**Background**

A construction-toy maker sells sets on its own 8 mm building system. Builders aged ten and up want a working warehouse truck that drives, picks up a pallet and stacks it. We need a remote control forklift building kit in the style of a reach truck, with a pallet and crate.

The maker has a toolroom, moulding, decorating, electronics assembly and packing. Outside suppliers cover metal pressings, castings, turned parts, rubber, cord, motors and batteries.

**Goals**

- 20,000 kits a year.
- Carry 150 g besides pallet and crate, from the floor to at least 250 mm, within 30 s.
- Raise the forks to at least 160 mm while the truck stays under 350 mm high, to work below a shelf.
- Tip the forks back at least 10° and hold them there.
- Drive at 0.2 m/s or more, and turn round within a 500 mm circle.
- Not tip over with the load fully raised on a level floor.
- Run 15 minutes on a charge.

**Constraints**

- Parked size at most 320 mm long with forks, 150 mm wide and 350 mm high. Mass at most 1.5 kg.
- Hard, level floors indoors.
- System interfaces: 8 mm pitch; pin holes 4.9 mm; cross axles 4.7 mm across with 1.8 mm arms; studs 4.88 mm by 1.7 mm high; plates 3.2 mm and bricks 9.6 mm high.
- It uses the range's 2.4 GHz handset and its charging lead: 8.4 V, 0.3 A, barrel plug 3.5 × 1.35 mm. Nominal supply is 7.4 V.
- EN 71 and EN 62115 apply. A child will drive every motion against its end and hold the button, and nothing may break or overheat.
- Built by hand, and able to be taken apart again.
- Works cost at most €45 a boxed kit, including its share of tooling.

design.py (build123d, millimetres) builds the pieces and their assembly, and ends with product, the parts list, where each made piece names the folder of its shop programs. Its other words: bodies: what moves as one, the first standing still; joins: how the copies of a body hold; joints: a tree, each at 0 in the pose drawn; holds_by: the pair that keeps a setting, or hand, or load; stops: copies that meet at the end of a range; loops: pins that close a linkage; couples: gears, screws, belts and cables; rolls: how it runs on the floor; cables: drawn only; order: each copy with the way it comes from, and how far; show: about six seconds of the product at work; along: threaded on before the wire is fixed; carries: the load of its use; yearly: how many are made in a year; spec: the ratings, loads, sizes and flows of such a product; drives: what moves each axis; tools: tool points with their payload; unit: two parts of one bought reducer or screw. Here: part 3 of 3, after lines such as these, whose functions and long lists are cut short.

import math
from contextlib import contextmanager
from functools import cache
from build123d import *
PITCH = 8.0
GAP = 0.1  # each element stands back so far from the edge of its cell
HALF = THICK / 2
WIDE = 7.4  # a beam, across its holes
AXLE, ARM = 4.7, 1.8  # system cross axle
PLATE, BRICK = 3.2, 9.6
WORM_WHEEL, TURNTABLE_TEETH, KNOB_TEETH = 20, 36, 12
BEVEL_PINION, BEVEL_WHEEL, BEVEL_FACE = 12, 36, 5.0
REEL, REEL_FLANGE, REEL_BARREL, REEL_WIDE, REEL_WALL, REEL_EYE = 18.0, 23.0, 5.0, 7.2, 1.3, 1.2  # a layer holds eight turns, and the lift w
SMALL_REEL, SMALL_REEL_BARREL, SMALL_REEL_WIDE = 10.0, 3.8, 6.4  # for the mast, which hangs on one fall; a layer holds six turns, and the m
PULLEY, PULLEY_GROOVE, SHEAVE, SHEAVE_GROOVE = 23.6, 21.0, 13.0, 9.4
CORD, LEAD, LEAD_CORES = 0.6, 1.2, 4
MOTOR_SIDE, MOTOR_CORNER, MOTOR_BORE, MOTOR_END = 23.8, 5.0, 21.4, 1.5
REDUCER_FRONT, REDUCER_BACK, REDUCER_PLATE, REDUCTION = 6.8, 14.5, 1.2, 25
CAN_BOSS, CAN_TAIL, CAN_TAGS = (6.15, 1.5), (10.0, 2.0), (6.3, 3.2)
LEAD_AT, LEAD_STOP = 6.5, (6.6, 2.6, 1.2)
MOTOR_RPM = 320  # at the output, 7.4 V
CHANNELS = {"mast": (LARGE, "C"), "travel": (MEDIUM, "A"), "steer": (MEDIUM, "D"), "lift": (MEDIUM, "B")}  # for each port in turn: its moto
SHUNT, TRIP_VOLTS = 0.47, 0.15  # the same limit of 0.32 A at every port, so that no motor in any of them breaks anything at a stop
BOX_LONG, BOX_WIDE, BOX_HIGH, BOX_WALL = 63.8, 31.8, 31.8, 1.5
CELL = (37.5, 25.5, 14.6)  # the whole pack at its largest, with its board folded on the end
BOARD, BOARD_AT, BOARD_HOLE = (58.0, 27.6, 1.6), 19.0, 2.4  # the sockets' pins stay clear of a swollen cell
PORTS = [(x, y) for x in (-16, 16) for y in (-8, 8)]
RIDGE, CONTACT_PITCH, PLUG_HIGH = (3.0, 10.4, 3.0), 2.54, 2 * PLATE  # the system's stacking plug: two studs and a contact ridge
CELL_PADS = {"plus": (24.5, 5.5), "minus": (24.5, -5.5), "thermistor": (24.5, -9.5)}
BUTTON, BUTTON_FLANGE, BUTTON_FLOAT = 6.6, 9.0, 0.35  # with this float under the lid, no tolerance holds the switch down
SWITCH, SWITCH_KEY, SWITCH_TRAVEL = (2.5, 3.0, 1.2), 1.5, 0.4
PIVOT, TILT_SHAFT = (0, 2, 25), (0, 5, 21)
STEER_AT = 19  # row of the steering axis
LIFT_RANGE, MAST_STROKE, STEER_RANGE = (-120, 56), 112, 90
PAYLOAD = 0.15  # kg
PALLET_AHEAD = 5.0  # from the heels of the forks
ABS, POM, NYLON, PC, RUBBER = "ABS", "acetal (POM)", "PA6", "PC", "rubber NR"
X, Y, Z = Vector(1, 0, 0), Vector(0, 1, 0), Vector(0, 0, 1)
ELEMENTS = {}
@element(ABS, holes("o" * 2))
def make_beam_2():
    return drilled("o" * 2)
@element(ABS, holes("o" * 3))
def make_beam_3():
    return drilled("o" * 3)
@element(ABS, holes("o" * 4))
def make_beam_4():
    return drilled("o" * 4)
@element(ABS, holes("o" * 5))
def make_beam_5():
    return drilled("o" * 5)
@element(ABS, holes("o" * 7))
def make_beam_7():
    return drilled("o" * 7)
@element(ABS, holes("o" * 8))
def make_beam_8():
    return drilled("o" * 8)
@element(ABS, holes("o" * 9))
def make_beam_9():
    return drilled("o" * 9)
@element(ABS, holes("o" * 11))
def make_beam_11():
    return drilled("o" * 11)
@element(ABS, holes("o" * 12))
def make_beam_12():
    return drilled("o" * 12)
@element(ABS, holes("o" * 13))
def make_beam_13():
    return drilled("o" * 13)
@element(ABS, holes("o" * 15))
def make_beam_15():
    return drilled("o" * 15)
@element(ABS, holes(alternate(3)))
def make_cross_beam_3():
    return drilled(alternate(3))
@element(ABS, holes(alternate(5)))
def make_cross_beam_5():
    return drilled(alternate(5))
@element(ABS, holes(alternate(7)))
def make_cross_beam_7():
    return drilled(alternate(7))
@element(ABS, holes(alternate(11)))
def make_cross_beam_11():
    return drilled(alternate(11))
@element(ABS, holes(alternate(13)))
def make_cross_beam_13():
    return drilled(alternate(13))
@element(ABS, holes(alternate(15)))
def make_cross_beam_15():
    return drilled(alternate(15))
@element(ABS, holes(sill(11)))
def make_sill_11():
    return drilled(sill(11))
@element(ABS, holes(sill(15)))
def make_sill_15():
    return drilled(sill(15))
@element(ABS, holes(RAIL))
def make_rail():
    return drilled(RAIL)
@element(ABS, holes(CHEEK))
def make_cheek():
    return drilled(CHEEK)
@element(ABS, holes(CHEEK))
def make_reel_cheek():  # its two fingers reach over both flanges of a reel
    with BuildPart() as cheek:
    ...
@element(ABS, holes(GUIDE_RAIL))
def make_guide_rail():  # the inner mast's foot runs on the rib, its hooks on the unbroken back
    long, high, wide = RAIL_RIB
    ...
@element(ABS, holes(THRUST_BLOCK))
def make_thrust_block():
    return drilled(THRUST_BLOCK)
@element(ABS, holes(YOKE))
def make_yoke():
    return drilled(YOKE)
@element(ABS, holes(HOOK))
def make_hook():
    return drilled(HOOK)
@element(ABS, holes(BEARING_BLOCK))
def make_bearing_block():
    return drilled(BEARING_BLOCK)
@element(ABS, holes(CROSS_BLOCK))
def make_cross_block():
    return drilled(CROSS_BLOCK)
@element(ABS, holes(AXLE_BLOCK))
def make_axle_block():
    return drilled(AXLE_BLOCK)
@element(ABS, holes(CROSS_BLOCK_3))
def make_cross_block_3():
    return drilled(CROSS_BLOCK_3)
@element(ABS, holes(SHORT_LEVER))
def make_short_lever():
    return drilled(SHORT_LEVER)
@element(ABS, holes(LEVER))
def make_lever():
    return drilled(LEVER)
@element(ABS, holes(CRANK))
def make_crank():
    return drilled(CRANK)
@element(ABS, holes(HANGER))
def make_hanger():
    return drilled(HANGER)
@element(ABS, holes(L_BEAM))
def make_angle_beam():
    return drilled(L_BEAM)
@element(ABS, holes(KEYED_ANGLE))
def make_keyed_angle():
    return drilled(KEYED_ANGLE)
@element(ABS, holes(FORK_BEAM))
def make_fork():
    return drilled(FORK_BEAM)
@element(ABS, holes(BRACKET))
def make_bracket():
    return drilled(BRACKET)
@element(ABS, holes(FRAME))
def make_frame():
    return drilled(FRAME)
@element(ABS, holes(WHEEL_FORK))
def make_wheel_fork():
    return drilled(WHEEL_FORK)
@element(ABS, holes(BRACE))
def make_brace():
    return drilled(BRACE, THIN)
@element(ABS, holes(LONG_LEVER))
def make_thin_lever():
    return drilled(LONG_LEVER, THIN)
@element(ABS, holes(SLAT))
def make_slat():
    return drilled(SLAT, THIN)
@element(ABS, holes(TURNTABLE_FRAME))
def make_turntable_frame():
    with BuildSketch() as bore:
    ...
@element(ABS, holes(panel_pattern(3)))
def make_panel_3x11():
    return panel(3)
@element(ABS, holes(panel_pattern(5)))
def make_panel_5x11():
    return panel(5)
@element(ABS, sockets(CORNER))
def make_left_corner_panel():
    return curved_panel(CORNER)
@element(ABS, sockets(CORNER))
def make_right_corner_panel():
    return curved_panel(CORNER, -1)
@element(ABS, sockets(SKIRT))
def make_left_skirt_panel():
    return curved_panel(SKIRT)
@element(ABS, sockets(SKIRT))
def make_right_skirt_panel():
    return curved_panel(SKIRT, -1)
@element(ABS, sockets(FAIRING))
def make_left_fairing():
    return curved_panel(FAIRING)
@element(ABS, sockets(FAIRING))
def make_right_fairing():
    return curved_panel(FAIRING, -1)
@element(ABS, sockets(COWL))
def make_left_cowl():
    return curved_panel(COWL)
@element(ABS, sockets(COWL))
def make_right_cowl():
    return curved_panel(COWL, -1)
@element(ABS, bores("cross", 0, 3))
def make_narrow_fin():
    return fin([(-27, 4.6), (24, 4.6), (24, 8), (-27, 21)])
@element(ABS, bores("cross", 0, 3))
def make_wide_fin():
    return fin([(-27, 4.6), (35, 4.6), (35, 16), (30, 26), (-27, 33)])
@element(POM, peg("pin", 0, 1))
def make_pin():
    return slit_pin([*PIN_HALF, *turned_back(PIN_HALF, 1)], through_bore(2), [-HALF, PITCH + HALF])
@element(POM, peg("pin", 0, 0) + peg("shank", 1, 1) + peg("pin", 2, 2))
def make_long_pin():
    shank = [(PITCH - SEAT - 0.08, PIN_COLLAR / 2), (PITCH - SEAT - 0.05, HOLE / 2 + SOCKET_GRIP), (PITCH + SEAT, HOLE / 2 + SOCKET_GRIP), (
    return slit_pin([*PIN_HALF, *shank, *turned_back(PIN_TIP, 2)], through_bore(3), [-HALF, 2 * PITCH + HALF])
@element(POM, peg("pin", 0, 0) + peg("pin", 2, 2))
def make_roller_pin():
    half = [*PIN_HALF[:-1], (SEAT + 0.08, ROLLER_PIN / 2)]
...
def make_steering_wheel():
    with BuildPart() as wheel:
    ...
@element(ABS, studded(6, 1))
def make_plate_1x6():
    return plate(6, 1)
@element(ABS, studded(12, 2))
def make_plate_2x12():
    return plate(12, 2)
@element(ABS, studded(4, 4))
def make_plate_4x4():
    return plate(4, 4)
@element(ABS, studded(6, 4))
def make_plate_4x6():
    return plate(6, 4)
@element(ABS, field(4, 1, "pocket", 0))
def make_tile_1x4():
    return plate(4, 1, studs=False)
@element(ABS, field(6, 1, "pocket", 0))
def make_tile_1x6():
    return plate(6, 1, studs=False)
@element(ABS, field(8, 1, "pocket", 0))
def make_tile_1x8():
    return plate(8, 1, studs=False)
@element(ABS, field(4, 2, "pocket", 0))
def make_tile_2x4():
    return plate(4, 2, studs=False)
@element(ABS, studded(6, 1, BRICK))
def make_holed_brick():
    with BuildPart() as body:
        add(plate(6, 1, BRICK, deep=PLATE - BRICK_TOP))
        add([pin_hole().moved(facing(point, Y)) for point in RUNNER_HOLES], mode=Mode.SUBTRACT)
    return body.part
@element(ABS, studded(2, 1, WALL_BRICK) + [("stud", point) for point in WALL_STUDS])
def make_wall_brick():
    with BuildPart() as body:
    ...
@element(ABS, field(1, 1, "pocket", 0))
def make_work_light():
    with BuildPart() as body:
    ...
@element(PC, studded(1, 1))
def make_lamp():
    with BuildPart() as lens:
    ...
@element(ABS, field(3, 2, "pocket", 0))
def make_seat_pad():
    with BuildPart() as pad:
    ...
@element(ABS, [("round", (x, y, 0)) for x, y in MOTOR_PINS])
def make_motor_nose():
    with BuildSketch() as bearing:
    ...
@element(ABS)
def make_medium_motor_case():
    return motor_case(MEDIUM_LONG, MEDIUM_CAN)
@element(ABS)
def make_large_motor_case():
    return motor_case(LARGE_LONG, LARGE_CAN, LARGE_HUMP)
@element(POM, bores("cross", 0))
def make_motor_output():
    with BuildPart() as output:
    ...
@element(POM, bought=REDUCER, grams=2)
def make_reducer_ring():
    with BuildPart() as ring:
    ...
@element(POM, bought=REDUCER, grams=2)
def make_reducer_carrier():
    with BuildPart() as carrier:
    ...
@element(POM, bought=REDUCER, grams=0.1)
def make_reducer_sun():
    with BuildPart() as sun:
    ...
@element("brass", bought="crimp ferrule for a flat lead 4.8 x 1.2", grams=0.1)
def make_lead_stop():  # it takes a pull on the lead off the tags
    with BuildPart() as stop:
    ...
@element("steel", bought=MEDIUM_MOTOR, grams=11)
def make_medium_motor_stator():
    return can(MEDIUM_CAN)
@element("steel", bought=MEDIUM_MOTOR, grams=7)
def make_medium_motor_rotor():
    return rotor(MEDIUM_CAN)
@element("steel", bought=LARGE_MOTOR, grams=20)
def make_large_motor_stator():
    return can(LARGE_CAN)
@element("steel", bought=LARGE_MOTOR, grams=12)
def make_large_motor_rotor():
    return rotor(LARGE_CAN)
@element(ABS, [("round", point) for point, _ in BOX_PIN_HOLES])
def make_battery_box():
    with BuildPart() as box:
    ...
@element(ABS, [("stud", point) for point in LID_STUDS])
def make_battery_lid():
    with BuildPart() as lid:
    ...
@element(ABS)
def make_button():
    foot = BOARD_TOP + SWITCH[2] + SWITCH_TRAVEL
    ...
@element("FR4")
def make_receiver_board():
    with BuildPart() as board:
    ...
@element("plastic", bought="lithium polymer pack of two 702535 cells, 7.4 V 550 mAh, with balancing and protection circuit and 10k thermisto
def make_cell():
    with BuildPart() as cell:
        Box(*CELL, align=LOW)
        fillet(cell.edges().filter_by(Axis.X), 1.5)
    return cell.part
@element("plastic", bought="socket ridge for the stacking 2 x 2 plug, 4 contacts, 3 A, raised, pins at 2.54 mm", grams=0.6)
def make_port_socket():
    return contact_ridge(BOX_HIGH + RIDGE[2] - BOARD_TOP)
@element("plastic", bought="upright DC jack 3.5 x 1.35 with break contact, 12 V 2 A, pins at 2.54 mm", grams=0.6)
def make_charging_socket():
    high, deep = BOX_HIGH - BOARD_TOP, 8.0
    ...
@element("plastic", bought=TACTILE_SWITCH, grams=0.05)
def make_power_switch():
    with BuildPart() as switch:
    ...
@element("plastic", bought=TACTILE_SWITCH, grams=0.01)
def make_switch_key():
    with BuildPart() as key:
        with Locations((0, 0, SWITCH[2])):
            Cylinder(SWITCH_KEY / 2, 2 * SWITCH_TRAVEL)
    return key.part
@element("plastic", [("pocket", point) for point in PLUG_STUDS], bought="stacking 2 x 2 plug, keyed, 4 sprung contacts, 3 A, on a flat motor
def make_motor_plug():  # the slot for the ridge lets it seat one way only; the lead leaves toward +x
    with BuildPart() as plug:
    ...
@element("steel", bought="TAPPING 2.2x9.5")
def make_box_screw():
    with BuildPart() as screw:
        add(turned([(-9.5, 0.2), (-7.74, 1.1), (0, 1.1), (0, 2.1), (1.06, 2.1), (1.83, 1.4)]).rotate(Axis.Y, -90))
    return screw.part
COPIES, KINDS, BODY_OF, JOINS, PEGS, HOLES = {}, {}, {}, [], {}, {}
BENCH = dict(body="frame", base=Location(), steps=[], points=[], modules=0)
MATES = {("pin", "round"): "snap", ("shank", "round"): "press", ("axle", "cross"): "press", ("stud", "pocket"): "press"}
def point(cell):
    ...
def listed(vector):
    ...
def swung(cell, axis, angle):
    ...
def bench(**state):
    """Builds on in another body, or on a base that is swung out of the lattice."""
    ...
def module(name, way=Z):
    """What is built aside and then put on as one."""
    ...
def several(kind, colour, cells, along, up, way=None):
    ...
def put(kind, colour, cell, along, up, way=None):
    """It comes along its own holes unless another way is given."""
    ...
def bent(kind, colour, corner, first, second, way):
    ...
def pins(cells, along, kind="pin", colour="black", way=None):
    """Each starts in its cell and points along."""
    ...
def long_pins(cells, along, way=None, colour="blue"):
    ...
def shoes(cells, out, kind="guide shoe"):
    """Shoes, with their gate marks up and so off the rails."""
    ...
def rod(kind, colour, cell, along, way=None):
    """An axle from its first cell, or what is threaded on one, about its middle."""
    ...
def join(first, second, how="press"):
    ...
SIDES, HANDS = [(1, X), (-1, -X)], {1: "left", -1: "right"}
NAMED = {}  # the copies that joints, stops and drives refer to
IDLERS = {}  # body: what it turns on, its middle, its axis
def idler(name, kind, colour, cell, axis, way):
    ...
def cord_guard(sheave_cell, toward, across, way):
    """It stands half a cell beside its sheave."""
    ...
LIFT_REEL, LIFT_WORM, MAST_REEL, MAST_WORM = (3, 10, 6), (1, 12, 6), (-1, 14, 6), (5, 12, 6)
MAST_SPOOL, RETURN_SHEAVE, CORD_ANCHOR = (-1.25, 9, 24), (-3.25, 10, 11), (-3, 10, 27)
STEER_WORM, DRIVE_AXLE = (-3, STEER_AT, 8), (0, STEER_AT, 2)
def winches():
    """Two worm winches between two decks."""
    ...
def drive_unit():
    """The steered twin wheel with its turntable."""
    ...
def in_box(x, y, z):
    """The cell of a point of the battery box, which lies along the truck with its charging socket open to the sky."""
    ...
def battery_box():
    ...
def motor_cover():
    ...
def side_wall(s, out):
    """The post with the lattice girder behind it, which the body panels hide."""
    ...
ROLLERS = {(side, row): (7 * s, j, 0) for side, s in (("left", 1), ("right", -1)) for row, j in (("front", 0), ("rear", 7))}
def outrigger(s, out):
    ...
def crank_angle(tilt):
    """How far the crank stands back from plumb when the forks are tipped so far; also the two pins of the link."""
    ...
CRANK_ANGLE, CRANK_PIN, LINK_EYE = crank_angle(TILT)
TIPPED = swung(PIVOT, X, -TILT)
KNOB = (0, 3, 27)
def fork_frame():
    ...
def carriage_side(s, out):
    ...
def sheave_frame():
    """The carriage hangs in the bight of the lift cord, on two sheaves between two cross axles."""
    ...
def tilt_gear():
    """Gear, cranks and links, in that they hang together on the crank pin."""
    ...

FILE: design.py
def carriage():
    NAMED["rod eye"] = put("line connector", "black", (0, 7, 27), X, Z)
    for s, out in SIDES:
        rod("axle 3", "black", (s, 7, 27), out)
        with module("carriage side", out):
            carriage_side(s, out)
        if s > 0:
            with module("sheave frame", -X):
                sheave_frame()
        pins([(3 * s, 5, 16)], -Y)
        long_pins([(3 * s, 5, 18)], -Y)
        rod("spacer", "black", (3 * s, 4, 18), -Y)
    put("beam 11", "black", (-5, 4, 26), X, -Y)
    put("beam 9", "black", (-4, 4, 16), X, -Y)
    NAMED["crank stop"] = put("cross beam 7", "black", (-3, 3, 18), X, -Y)
    with module("tilt gear", Y):
        tilt_gear()
    with bench(body="tilt crank", base=swung(TILT_SHAFT, X, CRANK_ANGLE)):
        rod("axle 7", "black", (-3, 5, 21), X)
    pins([(4, 4, 26), (-4, 4, 26)], -Y, colour="white")
    with module("carriage head", -Y):
        put("line connector", "black", (0, 3, 26), X, Z)
        for s, out in SIDES:
            rod("axle 3", "black", (s, 3, 26), out)
            put("cross block", "black", (2 * s, 3, 26), -Z, out)
            put("eye connector", "black", (4 * s, 3, 26), -out, Y, out)
    with bench(body="tilt knob", base=swung(KNOB, Z, WORM_WHEEL * CRANK_ANGLE)):
        front = Vector(0, -1, 0).rotate(Axis.Z, -WORM_WHEEL * CRANK_ANGLE)
        NAMED["tilt worm"] = put("worm", "black", (0, 3, 21), Z, -X, front)
        for kind, k in (("bush", 19), ("joiner", 23.5), ("bush", 25)):
            rod(kind, "black", (0, 3, k), Z, front)
        rod("axle 11", "black", (0, 3, 17), Z)
        put("finger wheel", "black", KNOB, X, Z)
    for s, out in SIDES:
        pins([(4 * s, 4, 16)], -Y)
        with module("strut", -Y):
            NAMED["strut foot", s] = put("eye connector", "dark grey", (4 * s, 3, 16), Z, Y)
            rod("axle 8", "dark grey", (4 * s, 3, 17), Z)
            rod("bush", "dark grey", (4 * s, 3, 18), Z)
            rod("strut barrel", "silver", (4 * s, 3, 20), Z)
            rod("joiner", "dark grey", (4 * s, 3, 22.5), Z)
            put("eye connector", "dark grey", (4 * s, 3, 25), -Z, out, Z)
        pins([(4 * s, 3, 25)], out)
        bent("bracket", "black", (5 * s, 2, 25), Y, Z, out)
        rod("axle 3", "white", (5 * s, 5, 26), -Y)
        rod("bush", "black", (5 * s, 5, 26), Y)
    with bench(body="forks", base=TIPPED):
        with module("fork frame", -Y):
            fork_frame()
        rod("axle 9", "tan", (-4, 2, 19), X)
        for s, out in SIDES:
            rod("stop axle", "tan", (5 * s, 2, 25), -out, out)


def inner_post(s, out):
    """Two columns with the carriage's slot between them; two hooks reach round the guide rail."""
    i, o = 4 * s, 5 * s
    NAMED["carriage rest", s] = bent("keyed angle", "black", (i, 8, 0), -Y, Z, out)
    pins([(i, 6, 0), (i, 8, 1), (i, 8, 2)], out)
    several("beam 15", "black", [(o, 6, 0), (o, 8, 0)], Z, -X, out)  # gate marks forward, off the rail
    pins([(o, j, k) for j in (6, 8) for k in (12, 14)] + [(o, 8, k) for k in (3, 5, 7, 11)], -out)
    several("beam 15", "black", [(i, 6, 12), (i, 8, 12)], Z, -out)  # splices
    NAMED["hooks", s] = bent("angle beam", "light grey", (i, 8, 3), Y, Z, -out), bent("hook", "black", (i, 8, 11), Y, -Z, -out)
    pins([(i, 10, 3)], out, "axle pin")
    rod("axle 2" if s > 0 else "axle 3", "black", (o, 10, 11), -out)
    shoes([(o, 10, 3), (o, 10, 11)], out, "hook shoe")
    if s < 0:  # it rises with the mast, and so gives the lift cord as much as the head takes
        idler("return sheave", "sheave", "dark grey", RETURN_SHEAVE, X, X)
        cord_guard(RETURN_SHEAVE, -X, Y, X)
    for j, n in ((6, 8), (8, 9)):
        pins([(i, j, k) for k in (15, 14 + n, 15 + n, 26)], out)
        put(f"beam {n}", "black", (o, j, 15), Z, out)
        put("beam 15", "black", (o, j, 15 + n), Z, out)
    pins([(o, 6, 36), (o, 8, 36), (o, 8, 38)], -out)
    bent("angle beam", "black", (i, 6, 38), Y, -Z, -out)
    put("lever", "black", (i, 8, 35), Z, -out)  # it keys the head's axle


def mast_head():
    """Each pulley runs between two connectors. The beams before and behind them stiffen the axle and keep the cord in the grooves."""
    ribs = (-3, -1, 1, 3)
    rod("axle 11", "black", (-5, 8, 37), X)
    rod("bush", "black", (0, 8, 37), X)
    for s, out in SIDES:
        put("line connector", "black", (s, 8, 37), Y, out)
        rod("half bush", "black", (1.75 * s, 8, 37), out)
        idler(f"{HANDS[s]} head pulley", "pulley", "dark grey", (2.25 * s, 8, 37), X, out)
        put("line connector", "black", (3 * s, 8, 37), Y, out)
    for way in (-Y, Y):
        j = 8 + 2 * way.Y
        with module("head beam", way):
            put("beam 7", "black", (-3, j, 37), X, way)
            pins([(i, j, 37) for i in ribs], -way, "axle pin")
            if way.Y < 0:
                pins([(0, j, 37)], Y)
                put("eye connector", "black", (0, 7, 37), -Z, Y)


MAST_FOOT = (MAST_SPOOL[0], 8, 0)  # where the axle is bare for the mast's cord


def inner_mast():
    put("axle block", "dark grey", (0, 8, 0), -Y, X)
    rod("axle 11", "light grey", (-5, 8, 0), X)
    for kind, i in (("joiner", 1.5), ("bush", 3), ("half bush", -0.75), ("joiner", -2.5)):
        put(kind, "light grey", (i, 8, 0), X, Y, X * math.copysign(1, i))
    rod("axle 5", "black", (0, 7, 0), Z)
    rod("axle 4", "black", (0, 6, 0), Z)
    put("lever", "light grey", (0, 6, 1), Y, Z)
    put("cross block", "light grey", (0, 6, 2), -X, Z)
    put("lever", "light grey", (0, 6, 3), Y, Z)
    rod("joiner", "black", (0, 7, 4.5), Z)
    rod("axle 32", "black", (0, 7, 5), Z)
    with bench(body="carriage"), module("carriage"):
        carriage()
    NAMED["carriage stop"] = rod("bush", "black", (0, 7, 35), Z)
    with module("mast head"):
        mast_head()
    with module("head tube"):
        put("line connector", "black", (0, 6, 38), X, Z)
        for s, out in SIDES:
            rod("axle 5", "black", (s, 6, 38), out)
            rod("spacer", "black", (2 * s, 6, 38), out)
            rod("bush", "black", (3 * s, 6, 38), out)
    for s, out in SIDES:
        with module("inner post", out):
            inner_post(s, out)
        put("cross block", "black", (5 * s, 6, 38), -Y, out)
    with module("crossbar", [-Z * 10, -Y]):
        put("beam 11", "black", (-5, 5, 37), X, Z)
        pins([(5, 5, 37), (-5, 5, 37)], Z)


def mast_spool():
    """It bears twice the pull of the mast's cord, so it runs on a short axle between two cheeks that hang from a beam."""
    _, j, k = MAST_SPOOL
    cheeks = (-2, 0)
    with module("spool bearer", Y):
        rod("axle 4", "black", (cheeks[0], j, k), X)
        cord_guard(MAST_SPOOL, -X, Y, X)
        idler("mast spool", "sheave", "dark grey", MAST_SPOOL, X, -X)
        for i, out in zip(cheeks, (-X, X)):
            put("cheek", "black", (i, j, 23), Z, out)
        put("lever", "black", (1, j, k), Z, X)  # it keeps axle and guard from turning
        pins([(i, j, 27) for i in cheeks], Y)
        put("beam 11", "black", (-5, 10, 27), X, Y)
        pins([(5, 10, 27), (-5, 10, 27)], -Y)
        pins([CORD_ANCHOR], Y, "axle pin")
        rod("half bush", "black", tuple(Vector(*CORD_ANCHOR) + Y * 1.25), Y)
    NAMED["mast stop"] = pins([(4, j, 26), (-4, j, 26)], X, "bush", "black", Y)[0]
    rod("axle 13", "white", (-6, j, 26), X)

# ---------------------------------------------------------------- body panels and guard
def rear_wall():
    put("panel 5x11", "orange", (-5, 24, 8), X, Y)
    pins([(3, 24, 8), (-3, 24, 8)], Z)
    put("panel 5x11", "orange", (-5, 24, 13), X, Y, Z)
    for k, way, colour in ((13, Z, "orange"), (4, -Z, "black")):
        pins([(3, 24, k), (-3, 24, k)], way)
        put("beam 11", colour, (-5, 24, k + way.Z), X, way)
    for s, out in SIDES:
        long_pins([(5 * s, 24, 4), (5 * s, 24, 12)], out, colour="orange")
        pins([(5 * s, 24, 8), (5 * s, 24, 10)], out)
        put("cross beam 13", "orange", (6 * s, 24, 2), Z, out)
        put("beam 13", "orange", (7 * s, 24, 2), Z, out)
        pins([(6 * s, 24, 3), (6 * s, 24, 13)], -Y)
        for k in (2, 8):
            pins([(7 * s, 24, k), (7 * s, 24, k + 5)], out, "half pin", "dark grey")
            put("tile 1x6", "orange", (7.5 * s, 24, k), Z, out)


def flank(s, out):
    o = 8 * s
    put("panel 5x11", "orange", (o, 13 + 2 * s, 3), Z, out)
    long_pins([(o, 15, 5), (o, 15, 11)], Y)
    put("beam 11", "orange", (o, 16, 3), Z, Y)
    put("panel 5x11", "orange", (o, 19 + 2 * s, 3), Z, out, Y)
    pins([(o, 21, 5), (o, 21, 11)], Y)
    put("beam 11", "orange", (o, 22, 3), Z, Y)
    pins([(o, j, 13) for j in (12, 14, 18, 20)], Z)
    put("beam 12", "orange", (o, 11, 14), Y, Z)
    pins([(o, 22, 14)], Z, colour="blue")
    rod("spacer", "dark grey", (o, 22, 15), Z)
    pins([(o, j, 3) for j in (11, 15, 18, 21)], -Z, colour="orange")
    with module("rubbing strip", -Z):
        put("eye connector", "orange", (o, 11, 2), Y, Z)
        rod("axle 3", "black", (o, 12, 2), Y)
        rod("bush", "orange", (o, 13, 2), Y)
        for j in (15, 18):
            put("line connector", "orange", (o, j, 2), Y, Z, Y)
            rod("axle 2", "black", (o, j + 1, 2), Y)
        put("eye connector", "orange", (o, 21, 2), -Y, Z, Y)


def bodywork(s, out):
    i, o, face, hand = 6 * s, 7 * s, (7 - HALF / PITCH) * s, HANDS[s]
    pins([(o, 11, 4), (o, 11, 12), (o, 17, 4)], out, colour="orange")
    pins([(o, 17, 12), (i, 10, 15), (i, 23, 16)], out)
    pins([(i, 10, k) for k in (3, 7, 9, 13)] + [(i, 15, 15), (i, 19, 15), (i, 9, 18)], out, "axle pin", "blue")
    with module("flank", out):
        flank(s, out)
    bent("bracket", "orange", (o, 10, 15), -Y, Z, out)
    put("cross block", "orange", (o, 10, 16), out, Y, out)
    rod("axle 2", "tan", (o, 10, 16), -Y)
    put(f"{hand} skirt panel", "orange", (face, 10, 3), Z, out)
    put(f"{hand} corner panel", "orange", (face, 10, 9), Z, out)
    put(f"{hand} fairing", "orange", (face, 15, 15), Y, out)
    put(f"{hand} cowl", "black", (face, 9, 18), Z, out)
    colour = "black" if s > 0 else "orange"
    with module("guard post", out):
        put("eye connector", colour, (o, 23, 16), Z, out)
        rod("axle 12", "black", (o, 23, 17), Z)
        rod("joiner", colour, (o, 23, 18.5), Z)
        with module("fin"):
            bent("narrow fin" if s > 0 else "wide fin", colour, (o, 23, 20), Z, -out, Z)
            rod("joiner", colour, (o, 23, 21.5), Z, out)
        for k in (24.5, 26.5, 28.5):
            rod("joiner", colour, (o, 23, k), Z)
        rod("axle pin", "black", (o, 23, 30), -Z, Z)


def guard_side(s, out):
    o = 7 * s
    bent("elbow", "black", (o, 10, 31), -out, Y, Y)
    rod("axle 11", "black", (o, 11.5, 31), Y)
    with module("guard bar", Y):
        rod("axle 11", "black", (o, 12, 30), Y)
        for j in (14.75, 14.25, 13.75):
            rod("half bush", "black", (o, j, 30), -Y)
        put("short lever", "black", (o, 13, 30), Z, -Y)
        rod("joiner", "black", (o, 11.5, 30), -Y)
        rod("axle pin", "black", (o, 10, 30), Y, -Y)
        for n in range(6):
            put("short lever", "black", (o, 15.5 + n, 30), Z, Y)
        rod("half bush", "black", (o, 21.25, 30), Y)
        put("eye connector", "black", (o, 23, 30), -Y, Z, Y)
    bent("elbow", "black", (o, 23, 31), -out, -Y, Y)


def guard():
    rod("axle 12", "black", (-5.5, 10, 31), X)
    rod("joiner", "black", (0, 10, 31), X)
    for s, out in SIDES:
        put("slat", "black", (1.25 * s, 10, 31), Y, out)
    rod("joiner", "black", (0, 23, 31), X, Y)
    rod("axle 12", "black", (-5.5, 23, 31), X)
    for s, out in SIDES:
        rod("joiner", "black", (2.5 * s, 10, 31), out)
        rod("bush", "black", (2 * s, 23, 31), out)
        put("cross block", "black", (3 * s, 23, 31), -Y, out)
        pins([(4 * s, 10, 31), (4 * s, 23, 31)], out, "bush")
        put("slat", "black", (4.75 * s, 10, 31), Y, out)
        with module("guard side", out):
            guard_side(s, out)
        pins([(3 * s, 22, 31)], Z, "half pin", "dark grey")
        put("work light", "black", (3 * s, 22, 31.5), -X, Z)
    put("sill 15", "black", (-7, 10, 30), X, Z, -Y)


def guard_bearer():
    put("cross beam 15", "black", (-7, 10, 29), X, Y)
    pins([(5, 10, 29), (-5, 10, 29)], -Y)
    pins([(4, 10, 29), (-4, 10, 29)], Z)
    pins([(7, 10, 29), (-7, 10, 29)], -Y, "half pin", "dark grey")
    for n, colour in enumerate(("black", "clear")):
        several("lamp", colour, [(7 * s, 9.5 - n * PLATE / PITCH, 29) for s in (1, -1)], X, -Y)


# ---------------------------------------------------------------- pallet and crate, in studs from the pallet's front right corner and plates from its deck
def on_pallet(a, b, plates):
    """The pallet lies loose on the forks, with its left runner against a tine."""
    return a - 6, b - 7 - PALLET_AHEAD / PITCH, 15 + (WIDE / 2 + plates * PLATE) / PITCH


def tile_border(plates):
    for a in (0, 6):
        several("tile 1x6", "tan", [on_pallet(a, b, plates) for b in (1, 6)], X, Z)
    several("tile 1x4", "tan", [on_pallet(a, 2, plates) for a in (0, 11)], Y, Z)


def crate_wall(corner, along, long):
    """A plate on edge and its tiles; corner is its lowest first stud's cell."""
    out = along.cross(Z)
    first = Vector(*corner) + Z / 2

    def at(a, b):
        return tuple(first + along * a + Z * b + out * PLATE / PITCH)

    put("plate 4x6", "tan", tuple(first), along, out)
    if long > 6:
        put("plate 4x4", "tan", tuple(first + along * 6), along, out)
    several("tile 1x4", "tan", [at(a, b) for a in ((1,) if long == 6 else (0, 6)) for b in (0, 3)], along, out)
    if long == 6:
        several("tile 1x4", "tan", [at(0, 0), at(5, 0)], Z, out)
    else:
        put("tile 2x4", "tan", at(5, 0), Z, out)


def load():
    for a in (1, 10):
        put("holed brick", "dark tan", on_pallet(a, 1, -4), Y, Z)
        put("plate 1x6", "dark tan", on_pallet(a, 1, -1), Y, Z)
    NAMED["planks"] = several("plate 2x12", "dark tan", [on_pallet(0, b, 0) for b in (0, 3, 6)], X, Z)
    with module("crate"):
        for b in (1, 3, 5):
            put("plate 2x12", "tan", on_pallet(0, b, 1), X, Z)
        put("plate 4x6", "tan", on_pallet(1, 2, 2), X, Z)
        put("plate 4x4", "tan", on_pallet(7, 2, 2), X, Z)
        tile_border(2)
        for plates in (3, 8):
            for spots, along in (([(2, 2), (8, 2)], X), ([(3, 5), (9, 5)], -X), ([(10, 3)], Y), ([(1, 4)], -Y)):
                several("wall brick", "tan", [on_pallet(a, b, plates) for a, b in spots], along, Z)
        for (a, b), along, long in (((1, 1.5), X, 10), ((10, 5.5), -X, 10), ((10.5, 1), Y, 6), ((0.5, 6), -Y, 6)):
            crate_wall(on_pallet(a, b, 3), along, long)
        for b in (1, 3, 5):
            put("plate 2x12", "tan", on_pallet(0, b, 13), X, Z)
        tile_border(14)
        put("tile 2x4", "tan", on_pallet(6, 2, 14), Y, Z)


def build():
    with module("side wall"):  # it lies on the table, and each unit is pinned to it before the other wall closes them in
        side_wall(-1, -X)
    for name, unit in (("battery box", battery_box), ("drive unit", drive_unit)):
        with module(name, X):
            unit()
    put("panel 5x11", "dark grey", (-5, 10, 1), X, Z, X)
    for name, unit in (("winches", winches), ("motor cover", motor_cover)):
        with module(name, X):
            unit()
    with module("side wall", X):
        side_wall(1, X)
    for s, out in SIDES:
        with module("outrigger", out):
            outrigger(s, out)
        rod("stop axle", "brown", (8 * s, 9, 0), -out, out)
        rod("bush", "black", (4 * s, 9, 0), -out, [-out * 14, -Y])
    with bench(body="inner mast"), module("inner mast"):
        inner_mast()
    mast_spool()
    with module("guard bearer", Y):
        guard_bearer()
    with module("rear wall", Y):
        rear_wall()
    for s, out in SIDES:
        bodywork(s, out)
    with module("guard", [Z * 12, Y]):
        guard()
    with bench(body="forks", base=TIPPED), module("load", [Z * 2, -Y]):
        load()
    for plank in NAMED["planks"]:
        for s, _ in SIDES:
            join(plank, NAMED["fork", s], "rests")
    for spot, pegs in PEGS.items():
        for male, peg_kind in pegs:
            for female, hole_kind in HOLES.get(spot, ()):
                how = MATES.get((peg_kind, hole_kind))
                if how and male != female and [male, female, how] not in JOINS:
                    join(male, female, how)


build()


def copies(piece):
    shape = ELEMENTS[KINDS[piece][0]]["make"]()
    return [place * shape for place in COPIES[piece]]


if __name__ == "__main__":
    assembly = Compound(children=[
        *copies("Black beam 2"),  # Black beam 2
        *copies("Black beam 3"),  # Black beam 3
        *copies("Black beam 4"),  # Black beam 4
        *copies("Black beam 5"),  # Black beam 5
        *copies("White beam 5"),  # White beam 5
        *copies("Black beam 7"),  # Black beam 7
        *copies("Black beam 8"),  # Black beam 8
        *copies("Black beam 9"),  # Black beam 9
        *copies("Black beam 11"),  # Black beam 11
        *copies("Orange beam 11"),  # Orange beam 11
        *copies("Orange beam 12"),  # Orange beam 12
        *copies("Black beam 13"),  # Black beam 13
        *copies("Orange beam 13"),  # Orange beam 13
        *copies("Black beam 15"),  # Black beam 15
        *copies("Black cross beam 3"),  # Black cross beam 3
        *copies("Black cross beam 5"),  # Black cross beam 5
        *copies("Black cross beam 7"),  # Black cross beam 7
        *copies("Black cross beam 11"),  # Black cross beam 11
        *copies("Black cross beam 13"),  # Black cross beam 13
        *copies("Orange cross beam 13"),  # Orange cross beam 13
        *copies("Black cross beam 15"),  # Black cross beam 15
        *copies("Black sill 11"),  # Black sill 11
        *copies("Black sill 15"),  # Black sill 15
        *copies("Black rail"),  # Black rail
        *copies("Black cheek"),  # Black cheek
        *copies("Black reel cheek"),  # Black reel cheek
        *copies("Black guide rail"),  # Black guide rail
        *copies("Black thrust block"),  # Black thrust block
        *copies("Dark grey yoke"),  # Dark grey yoke
        *copies("Black hook"),  # Black hook
        *copies("Black bearing block"),  # Black bearing block
        *copies("Black cross block"),  # Black cross block
        *copies("Light grey cross block"),  # Light grey cross block
        *copies("Orange cross block"),  # Orange cross block
        *copies("Dark grey axle block"),  # Dark grey axle block
        *copies("Black cross block 3"),  # Black cross block 3
        *copies("Black short lever"),  # Black short lever
        *copies("Black lever"),  # Black lever
        *copies("Light grey lever"),  # Light grey lever
        *copies("Black crank"),  # Black crank
        *copies("Yellow crank"),  # Yellow crank
        *copies("Black hanger"),  # Black hanger
        *copies("Black angle beam"),  # Black angle beam
        *copies("Light grey angle beam"),  # Light grey angle beam
        *copies("Black keyed angle"),  # Black keyed angle
        *copies("White fork"),  # White fork
        *copies("Black bracket"),  # Black bracket
        *copies("Orange bracket"),  # Orange bracket
        *copies("Light grey frame"),  # Light grey frame
        *copies("Dark grey wheel fork"),  # Dark grey wheel fork
        *copies("Black brace"),  # Black brace
        *copies("Black thin lever"),  # Black thin lever
        *copies("Black slat"),  # Black slat
        *copies("Dark grey turntable frame"),  # Dark grey turntable frame
        *copies("Black panel 3x11"),  # Black panel 3x11
        *copies("Black panel 5x11"),  # Black panel 5x11
        *copies("Dark grey panel 5x11"),  # Dark grey panel 5x11
        *copies("Orange panel 5x11"),  # Orange panel 5x11
        *copies("Orange left corner panel"),  # Orange left corner panel
        *copies("Orange right corner panel"),  # Orange right corner panel
        *copies("Orange left skirt panel"),  # Orange left skirt panel
        *copies("Orange right skirt panel"),  # Orange right skirt panel
        *copies("Orange left fairing"),  # Orange left fairing
        *copies("Orange right fairing"),  # Orange right fairing
        *copies("Black left cowl"),  # Black left cowl
        *copies("Black right cowl"),  # Black right cowl
        *copies("Black narrow fin"),  # Black narrow fin
        *copies("Orange wide fin"),  # Orange wide fin
        *copies("Black pin"),  # Black pin
        *copies("Blue pin"),  # Blue pin
        *copies("Orange pin"),  # Orange pin
        *copies("White pin"),  # White pin
        *copies("Black long pin"),  # Black long pin
        *copies("Blue long pin"),  # Blue long pin
        *copies("Orange long pin"),  # Orange long pin
        *copies("Tan roller pin"),  # Tan roller pin
        *copies("Dark grey half pin"),  # Dark grey half pin
        *copies("Light grey half pin"),  # Light grey half pin
        *copies("Black axle pin"),  # Black axle pin
        *copies("Blue axle pin"),  # Blue axle pin
        *copies("Black axle 2"),  # Black axle 2
        *copies("Light grey axle 2"),  # Light grey axle 2
        *copies("Tan axle 2"),  # Tan axle 2
        *copies("Black axle 3"),  # Black axle 3
        *copies("Blue axle 3"),  # Blue axle 3
        *copies("Light grey axle 3"),  # Light grey axle 3
        *copies("White axle 3"),  # White axle 3
        *copies("Black axle 4"),  # Black axle 4
        *copies("Black axle 5"),  # Black axle 5
        *copies("Light grey axle 5"),  # Light grey axle 5
        *copies("Black axle 6"),  # Black axle 6
        *copies("Black axle 7"),  # Black axle 7
        *copies("Light grey axle 7"),  # Light grey axle 7
        *copies("Black axle 8"),  # Black axle 8
        *copies("Dark grey axle 8"),  # Dark grey axle 8
        *copies("Black axle 9"),  # Black axle 9
        *copies("Tan axle 9"),  # Tan axle 9
        *copies("Black axle 11"),  # Black axle 11
        *copies("Light grey axle 11"),  # Light grey axle 11
        *copies("Black axle 12"),  # Black axle 12
        *copies("White axle 13"),  # White axle 13
        *copies("Black axle 32"),  # Black axle 32
        *copies("Brown stop axle"),  # Brown stop axle
        *copies("Tan stop axle"),  # Tan stop axle
        *copies("Black bush"),  # Black bush
        *copies("Dark grey bush"),  # Dark grey bush
        *copies("Light grey bush"),  # Light grey bush
        *copies("Orange bush"),  # Orange bush
        *copies("Yellow bush"),  # Yellow bush
        *copies("Black half bush"),  # Black half bush
        *copies("Light grey half bush"),  # Light grey half bush
        *copies("Yellow half bush"),  # Yellow half bush
        *copies("Black joiner"),  # Black joiner
        *copies("Dark grey joiner"),  # Dark grey joiner
        *copies("Light grey joiner"),  # Light grey joiner
        *copies("Orange joiner"),  # Orange joiner
        *copies("Black spacer"),  # Black spacer
        *copies("Dark grey spacer"),  # Dark grey spacer
        *copies("Dark grey guide shoe"),  # Dark grey guide shoe
        *copies("Dark grey hook shoe"),  # Dark grey hook shoe
        *copies("Silver strut barrel"),  # Silver strut barrel
        *copies("Black eye connector"),  # Black eye connector
        *copies("Dark grey eye connector"),  # Dark grey eye connector
        *copies("Light grey eye connector"),  # Light grey eye connector
        *copies("Orange eye connector"),  # Orange eye connector
        *copies("Black line connector"),  # Black line connector
        *copies("Orange line connector"),  # Orange line connector
        *copies("Black elbow"),  # Black elbow
        *copies("Black gear 20"),  # Black gear 20
        *copies("Tan gear 20"),  # Tan gear 20
        *copies("Black finger wheel"),  # Black finger wheel
        *copies("Black worm"),  # Black worm
        *copies("Light grey worm"),  # Light grey worm
        *copies("Tan bevel pinion"),  # Tan bevel pinion
        *copies("Tan bevel wheel"),  # Tan bevel wheel
        *copies("Black turntable gear"),  # Black turntable gear
        *copies("Black drum"),  # Black drum
        *copies("Dark grey drum"),  # Dark grey drum
        *copies("Black reel"),  # Black reel
        *copies("Black small reel"),  # Black small reel
        *copies("Dark grey pulley"),  # Dark grey pulley
        *copies("Dark grey sheave"),  # Dark grey sheave
        *copies("Black cord guard"),  # Black cord guard
        *copies("Light grey roller hub"),  # Light grey roller hub
        *copies("Black roller tyre"),  # Black roller tyre
        *copies("Light grey drive hub"),  # Light grey drive hub
        *copies("Black drive tyre"),  # Black drive tyre
        *copies("Black steering wheel"),  # Black steering wheel
        *copies("Dark tan plate 1x6"),  # Dark tan plate 1x6
        *copies("Dark tan plate 2x12"),  # Dark tan plate 2x12
        *copies("Tan plate 2x12"),  # Tan plate 2x12
        *copies("Tan plate 4x4"),  # Tan plate 4x4
        *copies("Tan plate 4x6"),  # Tan plate 4x6
        *copies("Tan tile 1x4"),  # Tan tile 1x4
        *copies("Black tile 1x6"),  # Black tile 1x6
        *copies("Orange tile 1x6"),  # Orange tile 1x6
        *copies("Tan tile 1x6"),  # Tan tile 1x6
        *copies("Black tile 1x8"),  # Black tile 1x8
        *copies("Tan tile 2x4"),  # Tan tile 2x4
        *copies("Dark tan holed brick"),  # Dark tan holed brick
        *copies("Tan wall brick"),  # Tan wall brick
        *copies("Black work light"),  # Black work light
        *copies("Amber lamp"),  # Amber lamp
        *copies("Black lamp"),  # Black lamp
        *copies("Clear lamp"),  # Clear lamp
        *copies("Black seat pad"),  # Black seat pad
        *copies("Dark grey motor nose"),  # Dark grey motor nose
        *copies("Light grey medium motor case"),  # Light grey medium motor case
        *copies("Light grey large motor case"),  # Light grey large motor case
        *copies("Orange motor output"),  # Orange motor output
        *copies("Reducer ring"),  # Reducer ring
        *copies("Reducer carrier"),  # Reducer carrier
        *copies("Reducer sun"),  # Reducer sun
        *copies("Lead stop"),  # Lead stop
        *copies("Medium motor stator"),  # Medium motor stator
        *copies("Medium motor rotor"),  # Medium motor rotor
        *copies("Large motor stator"),  # Large motor stator
        *copies("Large motor rotor"),  # Large motor rotor
        *copies("Light grey battery box"),  # Light grey battery box
        *copies("White battery lid"),  # White battery lid
        *copies("Green button"),  # Green button
        *copies("Receiver board"),  # Receiver board
        *copies("Cell"),  # Cell
        *copies("Port socket"),  # Port socket
        *copies("Charging socket"),  # Charging socket
        *copies("Power switch"),  # Power switch
        *copies("Switch key"),  # Switch key
        *copies("Motor plug"),  # Motor plug
        *copies("Box screw"),  # Box screw
    ])

# ---------------------------------------------------------------- the product
FINISHES = {"black": "#1c1c1e plastic", "orange": "#f0861c plastic", "blue": "#1f6fd2 plastic", "tan": "#e2d198 plastic", "dark tan": "#a9975f plastic",
            "white": "#f2f2ee plastic", "light grey": "#aeb1b3 plastic", "dark grey": "#4e5155 plastic", "silver": "#c9cbcd plastic", "yellow": "#f2c313 plastic",
            "brown": "#8a5236 plastic", "green": "#1f9c62 plastic", "amber": "#d9600f plastic", "clear": "clear"}


def piece_entry(kind, colour):
    entry = ELEMENTS[kind]
    if entry["bought"]:
        finish = entry["material"] if entry["material"] in ("steel", "brass") else "#2a2a2c plastic" if "socket" in kind or "switch" in kind else "#b9bcbe plastic"
        return {**entry["bought"], **({"material": entry["material"], "finish": finish} if "grams" in entry["bought"] else {})}
    finish = "black rubber" if entry["material"] == RUBBER else FINISHES.get(colour, "green")
    return {"folder": kind.replace(" ", "_"), "material": entry["material"], "finish": finish}


def hinge(name, on, moves, at, axis, **more):
    return {"name": name, "type": "hinge", "on": on, "moves": moves, "at": listed(at), "axis": listed(axis), **more}


def cable(d, finish, *through):
    return {"d": d, "finish": finish, "through": [[body, listed(at), listed(way)] for body, at, way in through]}


REEL_RADIUS, SMALL_REEL_RADIUS, PULLEY_RADIUS, SHEAVE_RADIUS, NOOSE_RADIUS = ((diameter + CORD) / 2 for diameter in (REEL, SMALL_REEL, PULLEY_GROOVE, SHEAVE_GROOVE, AXLE))
WOUND, MAST_WOUND = math.radians(REEL_RADIUS), math.radians(SMALL_REEL_RADIUS)  # mm of cord a degree of each reel
LIFT_FALLS = 2
BEVEL_RATIO = BEVEL_WHEEL / BEVEL_PINION
MOTORS = {"travel": "turret", "steer": "frame", "lift": "frame", "mast": "frame"}
UPRIGHT, FULL_TILT = crank_angle(-0.3)[0], -20.5
KNOB_RANGE = [round(WORM_WHEEL * (angle - CRANK_ANGLE)) for angle in (FULL_TILT, UPRIGHT)]
WORM_EFFICIENCY, BEVEL_EFFICIENCY, REEVING_EFFICIENCY, CONTINUOUS = 0.25, 0.85, 0.85, 0.3
WINCH_GAIN = WORM_WHEEL * WORM_EFFICIENCY * REEVING_EFFICIENCY * 1000 / REEL_RADIUS  # N of cord a N m of the motor
MAST_EFFICIENCY = 0.125  # worm, thrust face, winch bearings and spool together, all running dry
MAST_GAIN = WORM_WHEEL * MAST_EFFICIENCY * 1000 / SMALL_REEL_RADIUS
SHAFT_SPEED = MOTOR_RPM * 6  # degrees a second


def drive(joint, gain, speed, **more):
    """The peak is what the motor gives at its bridge's current limit."""
    unit, _ = CHANNELS[joint]
    share = (TRIP_VOLTS / SHUNT - unit["idle_amps"]) / (unit["stall_amps"] - unit["idle_amps"])
    rated, peak = (round(part * unit["stall"] * gain, 2) for part in (min(CONTINUOUS, share), share))
    return {"joint": joint, "by": [NAMED[joint]["stator"], NAMED[joint]["rotor"]], "rated": rated, "peak": peak, "speed": round(speed, 1), **more}


def wrap(body, centre, radius, axis, start, angle):
    """A cord that goes round a centre, from the spoke start on by this angle about the axis."""
    spokes = [start.rotate(Axis((0, 0, 0), axis), turn) for turn in range(0, angle + 1, 45)]
    return [(body, centre + spoke * radius, axis.cross(spoke)) for spoke in spokes]


def over(name, radius, axis, start, angle):
    body, centre, _ = IDLERS[name]
    return wrap(body, centre, radius, axis, start, angle)


def lift_cord():
    """From its anchor on the frame under the mast's return sheave, over the head, under the carriage, over the head again and down to its reel.
    As the mast rises, the fall to the reel grows by just as much as the fall from the anchor shrinks, so the carriage keeps its place in the mast."""
    anchor = point(CORD_ANCHOR) + Y * SHEAVE_RADIUS
    fairlead = point((2.5, 9, 26)) + Y * (AXLE / 2 + CORD)
    return cable(CORD, "black cord", *wrap("frame", anchor, NOOSE_RADIUS, -Y, -(X + Z).normalized(), 315),
                 *over("return sheave", SHEAVE_RADIUS, -X, Y, 180), *over("right head pulley", PULLEY_RADIUS, X, Y, 180),
                 *over("right carriage sheave", SHEAVE_RADIUS, -Y, -X, 90), *over("left carriage sheave", SHEAVE_RADIUS, -Y, -Z, 90),
                 *over("left head pulley", PULLEY_RADIUS, -X, -Y, 180), ("frame", fairlead, -Z), ("lift winch", point(LIFT_REEL) - Y * REEL_RADIUS, -Z))


def mast_cord():
    back, reel = point(MAST_SPOOL) + Y * SHEAVE_RADIUS, point(MAST_REEL) - Y * SMALL_REEL_RADIUS
    down = (reel - back).normalized()
    return cable(CORD, "black cord", *wrap("inner mast", point(MAST_FOOT), NOOSE_RADIUS, X, (Y + Z).normalized(), 315),
                 *over("mast spool", SHEAVE_RADIUS, -X, -Y, 135), ("frame", back + Z, down), ("mast winch", reel, down))


def motor_leads(axis, *way):
    """From its plug, along these cells, through slot and stop in the motor's case to the tags.
    Of the flat lead's four cores, the two that feed the motor; the others are dead and end in the stop"""
    unit, (x, y) = NAMED[axis], PORTS[list(CHANNELS).index(axis)]
    up, leaves = unit["up"], -Y * math.copysign(1, x)
    aside = X.cross(up)
    route = [(point(in_box(x, y, BOX_HIGH + PLUG_HIGH - 2)) + leaves * (PITCH - GAP), leaves), *[(point(cell), Vector(heading).normalized()) for cell, heading in way],
             (unit["tail"] - up * 0.5, up), (unit["tail"] + up * (MOTOR_END + LEAD_STOP[2]), up)]
    side, sides = X, []
    for _, heading in route:  # the lead lies flat through its bends
        side = (side - heading * side.dot(heading)).normalized()
        sides.append(side)
    end = unit["at"] - up * (REDUCER_BACK + unit["can"] + 0.8)
    return [cable(LEAD, "dark grey rubber", *[("frame", at + side * s * LEAD / 2, heading) for (at, heading), side in zip(route, sides)],
                  *[("frame", end + sides[-1] * s * u + aside * v, (sides[-1] * s - aside / 2).normalized()) for u, v in ((3.2, 5.0), CAN_TAGS)]) for s in (1, -1)]


def cell_leads():
    """From the pack's own board, which balances and protects its two cells, to their pads."""
    return [cable(d, f"{colour} rubber", ("frame", point(in_box(CELL[0] / 2, y, BOX_WALL + CELL[2] - 4)), -Y), ("frame", point(in_box(x, y, BOARD_AT)), Z))
            for (x, y), d, colour in zip(CELL_PADS.values(), (LEAD, LEAD, 0.9), ("red", "black", "white"))]


def hoisted(lift, mast):
    runs = {"left head pulley": -(LIFT_FALLS * lift + mast), "right head pulley": mast, "left carriage sheave": -(lift + mast), "right carriage sheave": -(lift + mast),
            "return sheave": -mast, "mast spool": -mast}
    return {"lift": lift, "mast": mast, **{name: round(math.degrees(run / (PULLEY_RADIUS if "pulley" in name else SHEAVE_RADIUS))) for name, run in runs.items()}}


product = {
    "name": "Remote-controlled reach truck building kit",
    "yearly": 20000,
    "pieces": {piece: piece_entry(*kind) for piece, kind in KINDS.items()},
    "bodies": {body: [copy for copy in BODY_OF if BODY_OF[copy] == body] for body in dict.fromkeys(BODY_OF.values())},
    "joins": JOINS,

    "joints": [
        hinge("steer", "frame", "turret", point((0, STEER_AT, 7)), Z, range=[-STEER_RANGE, STEER_RANGE]),
        hinge("travel", "turret", "drive wheels", point(DRIVE_AXLE), X),
        {"name": "mast", "type": "slide", "on": "frame", "moves": "inner mast", "at": listed(point((0, 7, 19))), "axis": [0, 0, 1], "range": [0, MAST_STROKE]},
        {"name": "lift", "type": "slide", "on": "inner mast", "moves": "carriage", "at": listed(point((0, 7, 20))), "axis": [0, 0, 1], "range": list(LIFT_RANGE)},
        {"name": "button", "type": "slide", "on": "frame", "moves": "button", "at": listed(point(in_box(0, 0, BOX_HIGH))), "axis": [0, 0, -1], "range": [-BUTTON_FLOAT, SWITCH_TRAVEL],
         "holds_by": NAMED["switch"]},
        hinge("tilt knob", "carriage", "tilt knob", point(KNOB), Z, range=KNOB_RANGE, holds_by=[NAMED["tilt worm"], NAMED["tilt gear"]]),
        hinge("tilt crank", "carriage", "tilt crank", point(TILT_SHAFT), X),
        hinge("tilt", "carriage", "forks", point(PIVOT), X),
        *[hinge(f"{side} link", "tilt crank", f"{side} link", CRANK_PIN + X * 2 * PITCH * s, X) for side, s in (("left", 1), ("right", -1))],
        hinge("lift winch", "frame", "lift winch", point(LIFT_REEL), X),
        hinge("mast winch", "frame", "mast winch", point(MAST_REEL), X),
        *[hinge(name, on, name, at, axis) for name, (on, at, axis) in IDLERS.items()],
        # The travel motor stands on the frame, in line with the turret's axis; its shaft's turn is counted from the turret
        *[hinge(f"{axis} {part}", on, f"{axis} {part}", NAMED[axis]["at"] - NAMED[axis]["up"] * depth, NAMED[axis]["up"]) for axis, on in MOTORS.items() for part, depth in (("shaft", 0), ("rotor", REDUCER_BACK))],
        *[hinge(f"{side} {row} roller", "frame", f"{side} {row} roller", point(cell), X) for (side, row), cell in ROLLERS.items()],
    ],
    "stops": [
        *[{"joint": "steer", "at": s * STEER_RANGE, "between": [NAMED["turntable"], NAMED["turntable frame"]]} for s in (1, -1)],
        {"joint": "mast", "at": 0, "between": [NAMED["hooks", 1][0], NAMED["mast rest", 1]]},
        {"joint": "mast", "at": MAST_STROKE, "between": [NAMED["hooks", 1][1], NAMED["mast stop"]]},
        {"joint": "lift", "at": LIFT_RANGE[0], "between": [NAMED["carriage shoe", 1], NAMED["carriage rest", 1]]},
        {"joint": "lift", "at": LIFT_RANGE[1], "between": [NAMED["rod eye"], NAMED["carriage stop"]]},
        {"joint": "tilt knob", "at": KNOB_RANGE[0], "between": [NAMED["cranks"][0], NAMED["crank stop"]]},
        {"joint": "tilt knob", "at": KNOB_RANGE[1], "between": [NAMED["hanger", 1], NAMED["strut foot", 1]]},
        {"joint": "button", "at": -BUTTON_FLOAT, "between": [NAMED["button"], NAMED["lid"]]},
        {"joint": "button", "at": SWITCH_TRAVEL, "between": [NAMED["button"], NAMED["switch"][0]]},
    ],
    "loops": [{"between": [f"{side} link", "forks"], "at": listed(LINK_EYE + X * 2 * PITCH * s), "axis": [1, 0, 0]} for side, s in (("left", 1), ("right", -1))],
    "couples": [
        {"follows": "tilt crank", "drive": "tilt knob", "ratio": 1 / WORM_WHEEL, "between": [NAMED["tilt gear"], NAMED["tilt worm"]]},
        {"follows": "travel shaft", "drive": "travel", "ratio": -BEVEL_RATIO, "between": [NAMED["pinion"], NAMED["bevel wheel"]]},
        {"follows": "steer shaft", "drive": "steer", "ratio": TURNTABLE_TEETH, "between": [NAMED["steer worm"], NAMED["turntable"]]},
        {"follows": "lift winch", "drive": "lift", "ratio": LIFT_FALLS / WOUND, "drum": NAMED["lift reel"], "cable": True},
        {"follows": "mast winch", "drive": "mast", "ratio": 1 / MAST_WOUND, "drum": NAMED["mast reel"], "cable": True},
        {"follows": "lift shaft", "drive": "lift winch", "ratio": WORM_WHEEL, "between": [NAMED["lift worm"], NAMED["lift gear"]]},
        {"follows": "mast shaft", "drive": "mast winch", "ratio": -WORM_WHEEL, "between": [NAMED["mast worm"], NAMED["mast gear"]]},
        *[{"follows": f"{axis} rotor", "drive": f"{axis} shaft", "ratio": REDUCTION, "between": [NAMED[axis]["sun"], NAMED[axis]["carrier"]], "unit": True} for axis in MOTORS],
    ],
    "drives": [
        drive("travel", BEVEL_RATIO * BEVEL_EFFICIENCY, SHAFT_SPEED / BEVEL_RATIO, **{"with": "steer"}),
        drive("steer", TURNTABLE_TEETH * WORM_EFFICIENCY, SHAFT_SPEED / TURNTABLE_TEETH),
        drive("lift", WINCH_GAIN * LIFT_FALLS, SHAFT_SPEED / WORM_WHEEL * WOUND / LIFT_FALLS),
        drive("mast", MAST_GAIN, SHAFT_SPEED / WORM_WHEEL * MAST_WOUND),
    ],
    "tools": [{"on": NAMED["fork", 1], "at": listed((TIPPED * Location(point((0, -3, 15.5)))).position), "payload_kg": PAYLOAD}],
    "rolls": {"along": [0, -1, 0], "wheels": [["travel", *NAMED["drive tyres"]], *[[f"{side} {row} roller", NAMED[side, row]] for side, row in ROLLERS]], "driven_by": "travel"},
    # Supply: a pack of two lithium cells, 7.4 V, 550 mAh, through a resettable 1.6 A fuse; the board's regulator gives 3.3 V, 50 mA to controller and radio.
    # The kit's USB cable holds the 8.4 V, 0.3 A charger. Its plug in jack J5 closes the switch Q1, Q2 to the pack; while it is in, the bridges sleep.
    # The controller reads the pack's thermistor at J8, and opens that switch under 0 and over 45 deg C.
    # Socket J1, bridge C of U2: mast motor.       Socket J2, bridge A of U1: travel motor.
    # Socket J3, bridge D of U2: steering motor.   Socket J4, bridge B of U1: lift motor.
    # Each bridge is limited to 0.32 A, and the controller reads its shunt: after half a second at the limit it backs that motor off and stops it.
    # The controller reads the button, and wakes or stops all bridges. There are no brakes, encoders or limit switches: the worms hold.
    # The handset and the charging cable are units in cases of their own, and are left out. Each cord ends where it meets its reel, without its turns
    "cables": [
        lift_cord(), mast_cord(),
        *motor_leads("lift", ((-1.7, 14.3, 15.1), (1, -0.3, 0)), ((0.3, 14, 15.2), (1, -0.3, 0)), ((1, 13.35, 15.15), -Y)),
        *motor_leads("steer", ((-4.4, 13.7, 14.6), (0.2, -1, -0.8)), ((-3.2, 12.4, 10.4), (0.2, -0.6, -1)), ((-3, 11.4, 9.75), -Y), ((-3, 10.45, 9.75), -Y), ((-3, 9.98, 9.28), -Z)),
        *motor_leads("mast", ((-3.5, 22.3, 14.8), (1, 0.2, -0.1)), ((0.2, 22, 14.4), (1, -0.4, 0)), ((2.9, 19, 14.4), (0.1, -1, 0)), ((3, 15.6, 14.8), (0, -1, 0.3)),
                     ((3.8, 14.6, 15.9), (1, -0.8, 0.5)), ((5, 13.35, 16.1), -Y)),
        *motor_leads("travel", ((-2.1, 21.6, 15.3), (1, 0.8, 0.5)), ((-0.7, 21.6, 16), (1, -0.5, 0.2)), ((0, 20.35, 16.15), -Y)),
        *cell_leads(),
    ],
    "order": BENCH["steps"],
    "show": [
        {"move": {"tilt knob": KNOB_RANGE[1], **hoisted(-117, 0)}, "seconds": 1.5},
        {"move": {"travel": 240}, "seconds": 1},
        {"move": {**hoisted(50, 0), "tilt knob": -200}, "seconds": 1.5},
        {"move": hoisted(50, 110), "seconds": 1.2},
        {"move": {"steer": 60}, "seconds": 0.6},
        {"move": {"steer": 0, **hoisted(0, 0), "tilt knob": 0, "travel": 0}, "seconds": 1.6},
    ],
    "carries": [{"on": [NAMED["fork", 1], NAMED["fork", -1]], "newtons": round(PAYLOAD * 9.81, 1)}],
    "spec": {"grams": 1300, "volts": 7.4, "run_hours": 0.25, "loads": [{"joint": "tilt knob", "newtons": 8}]},
}
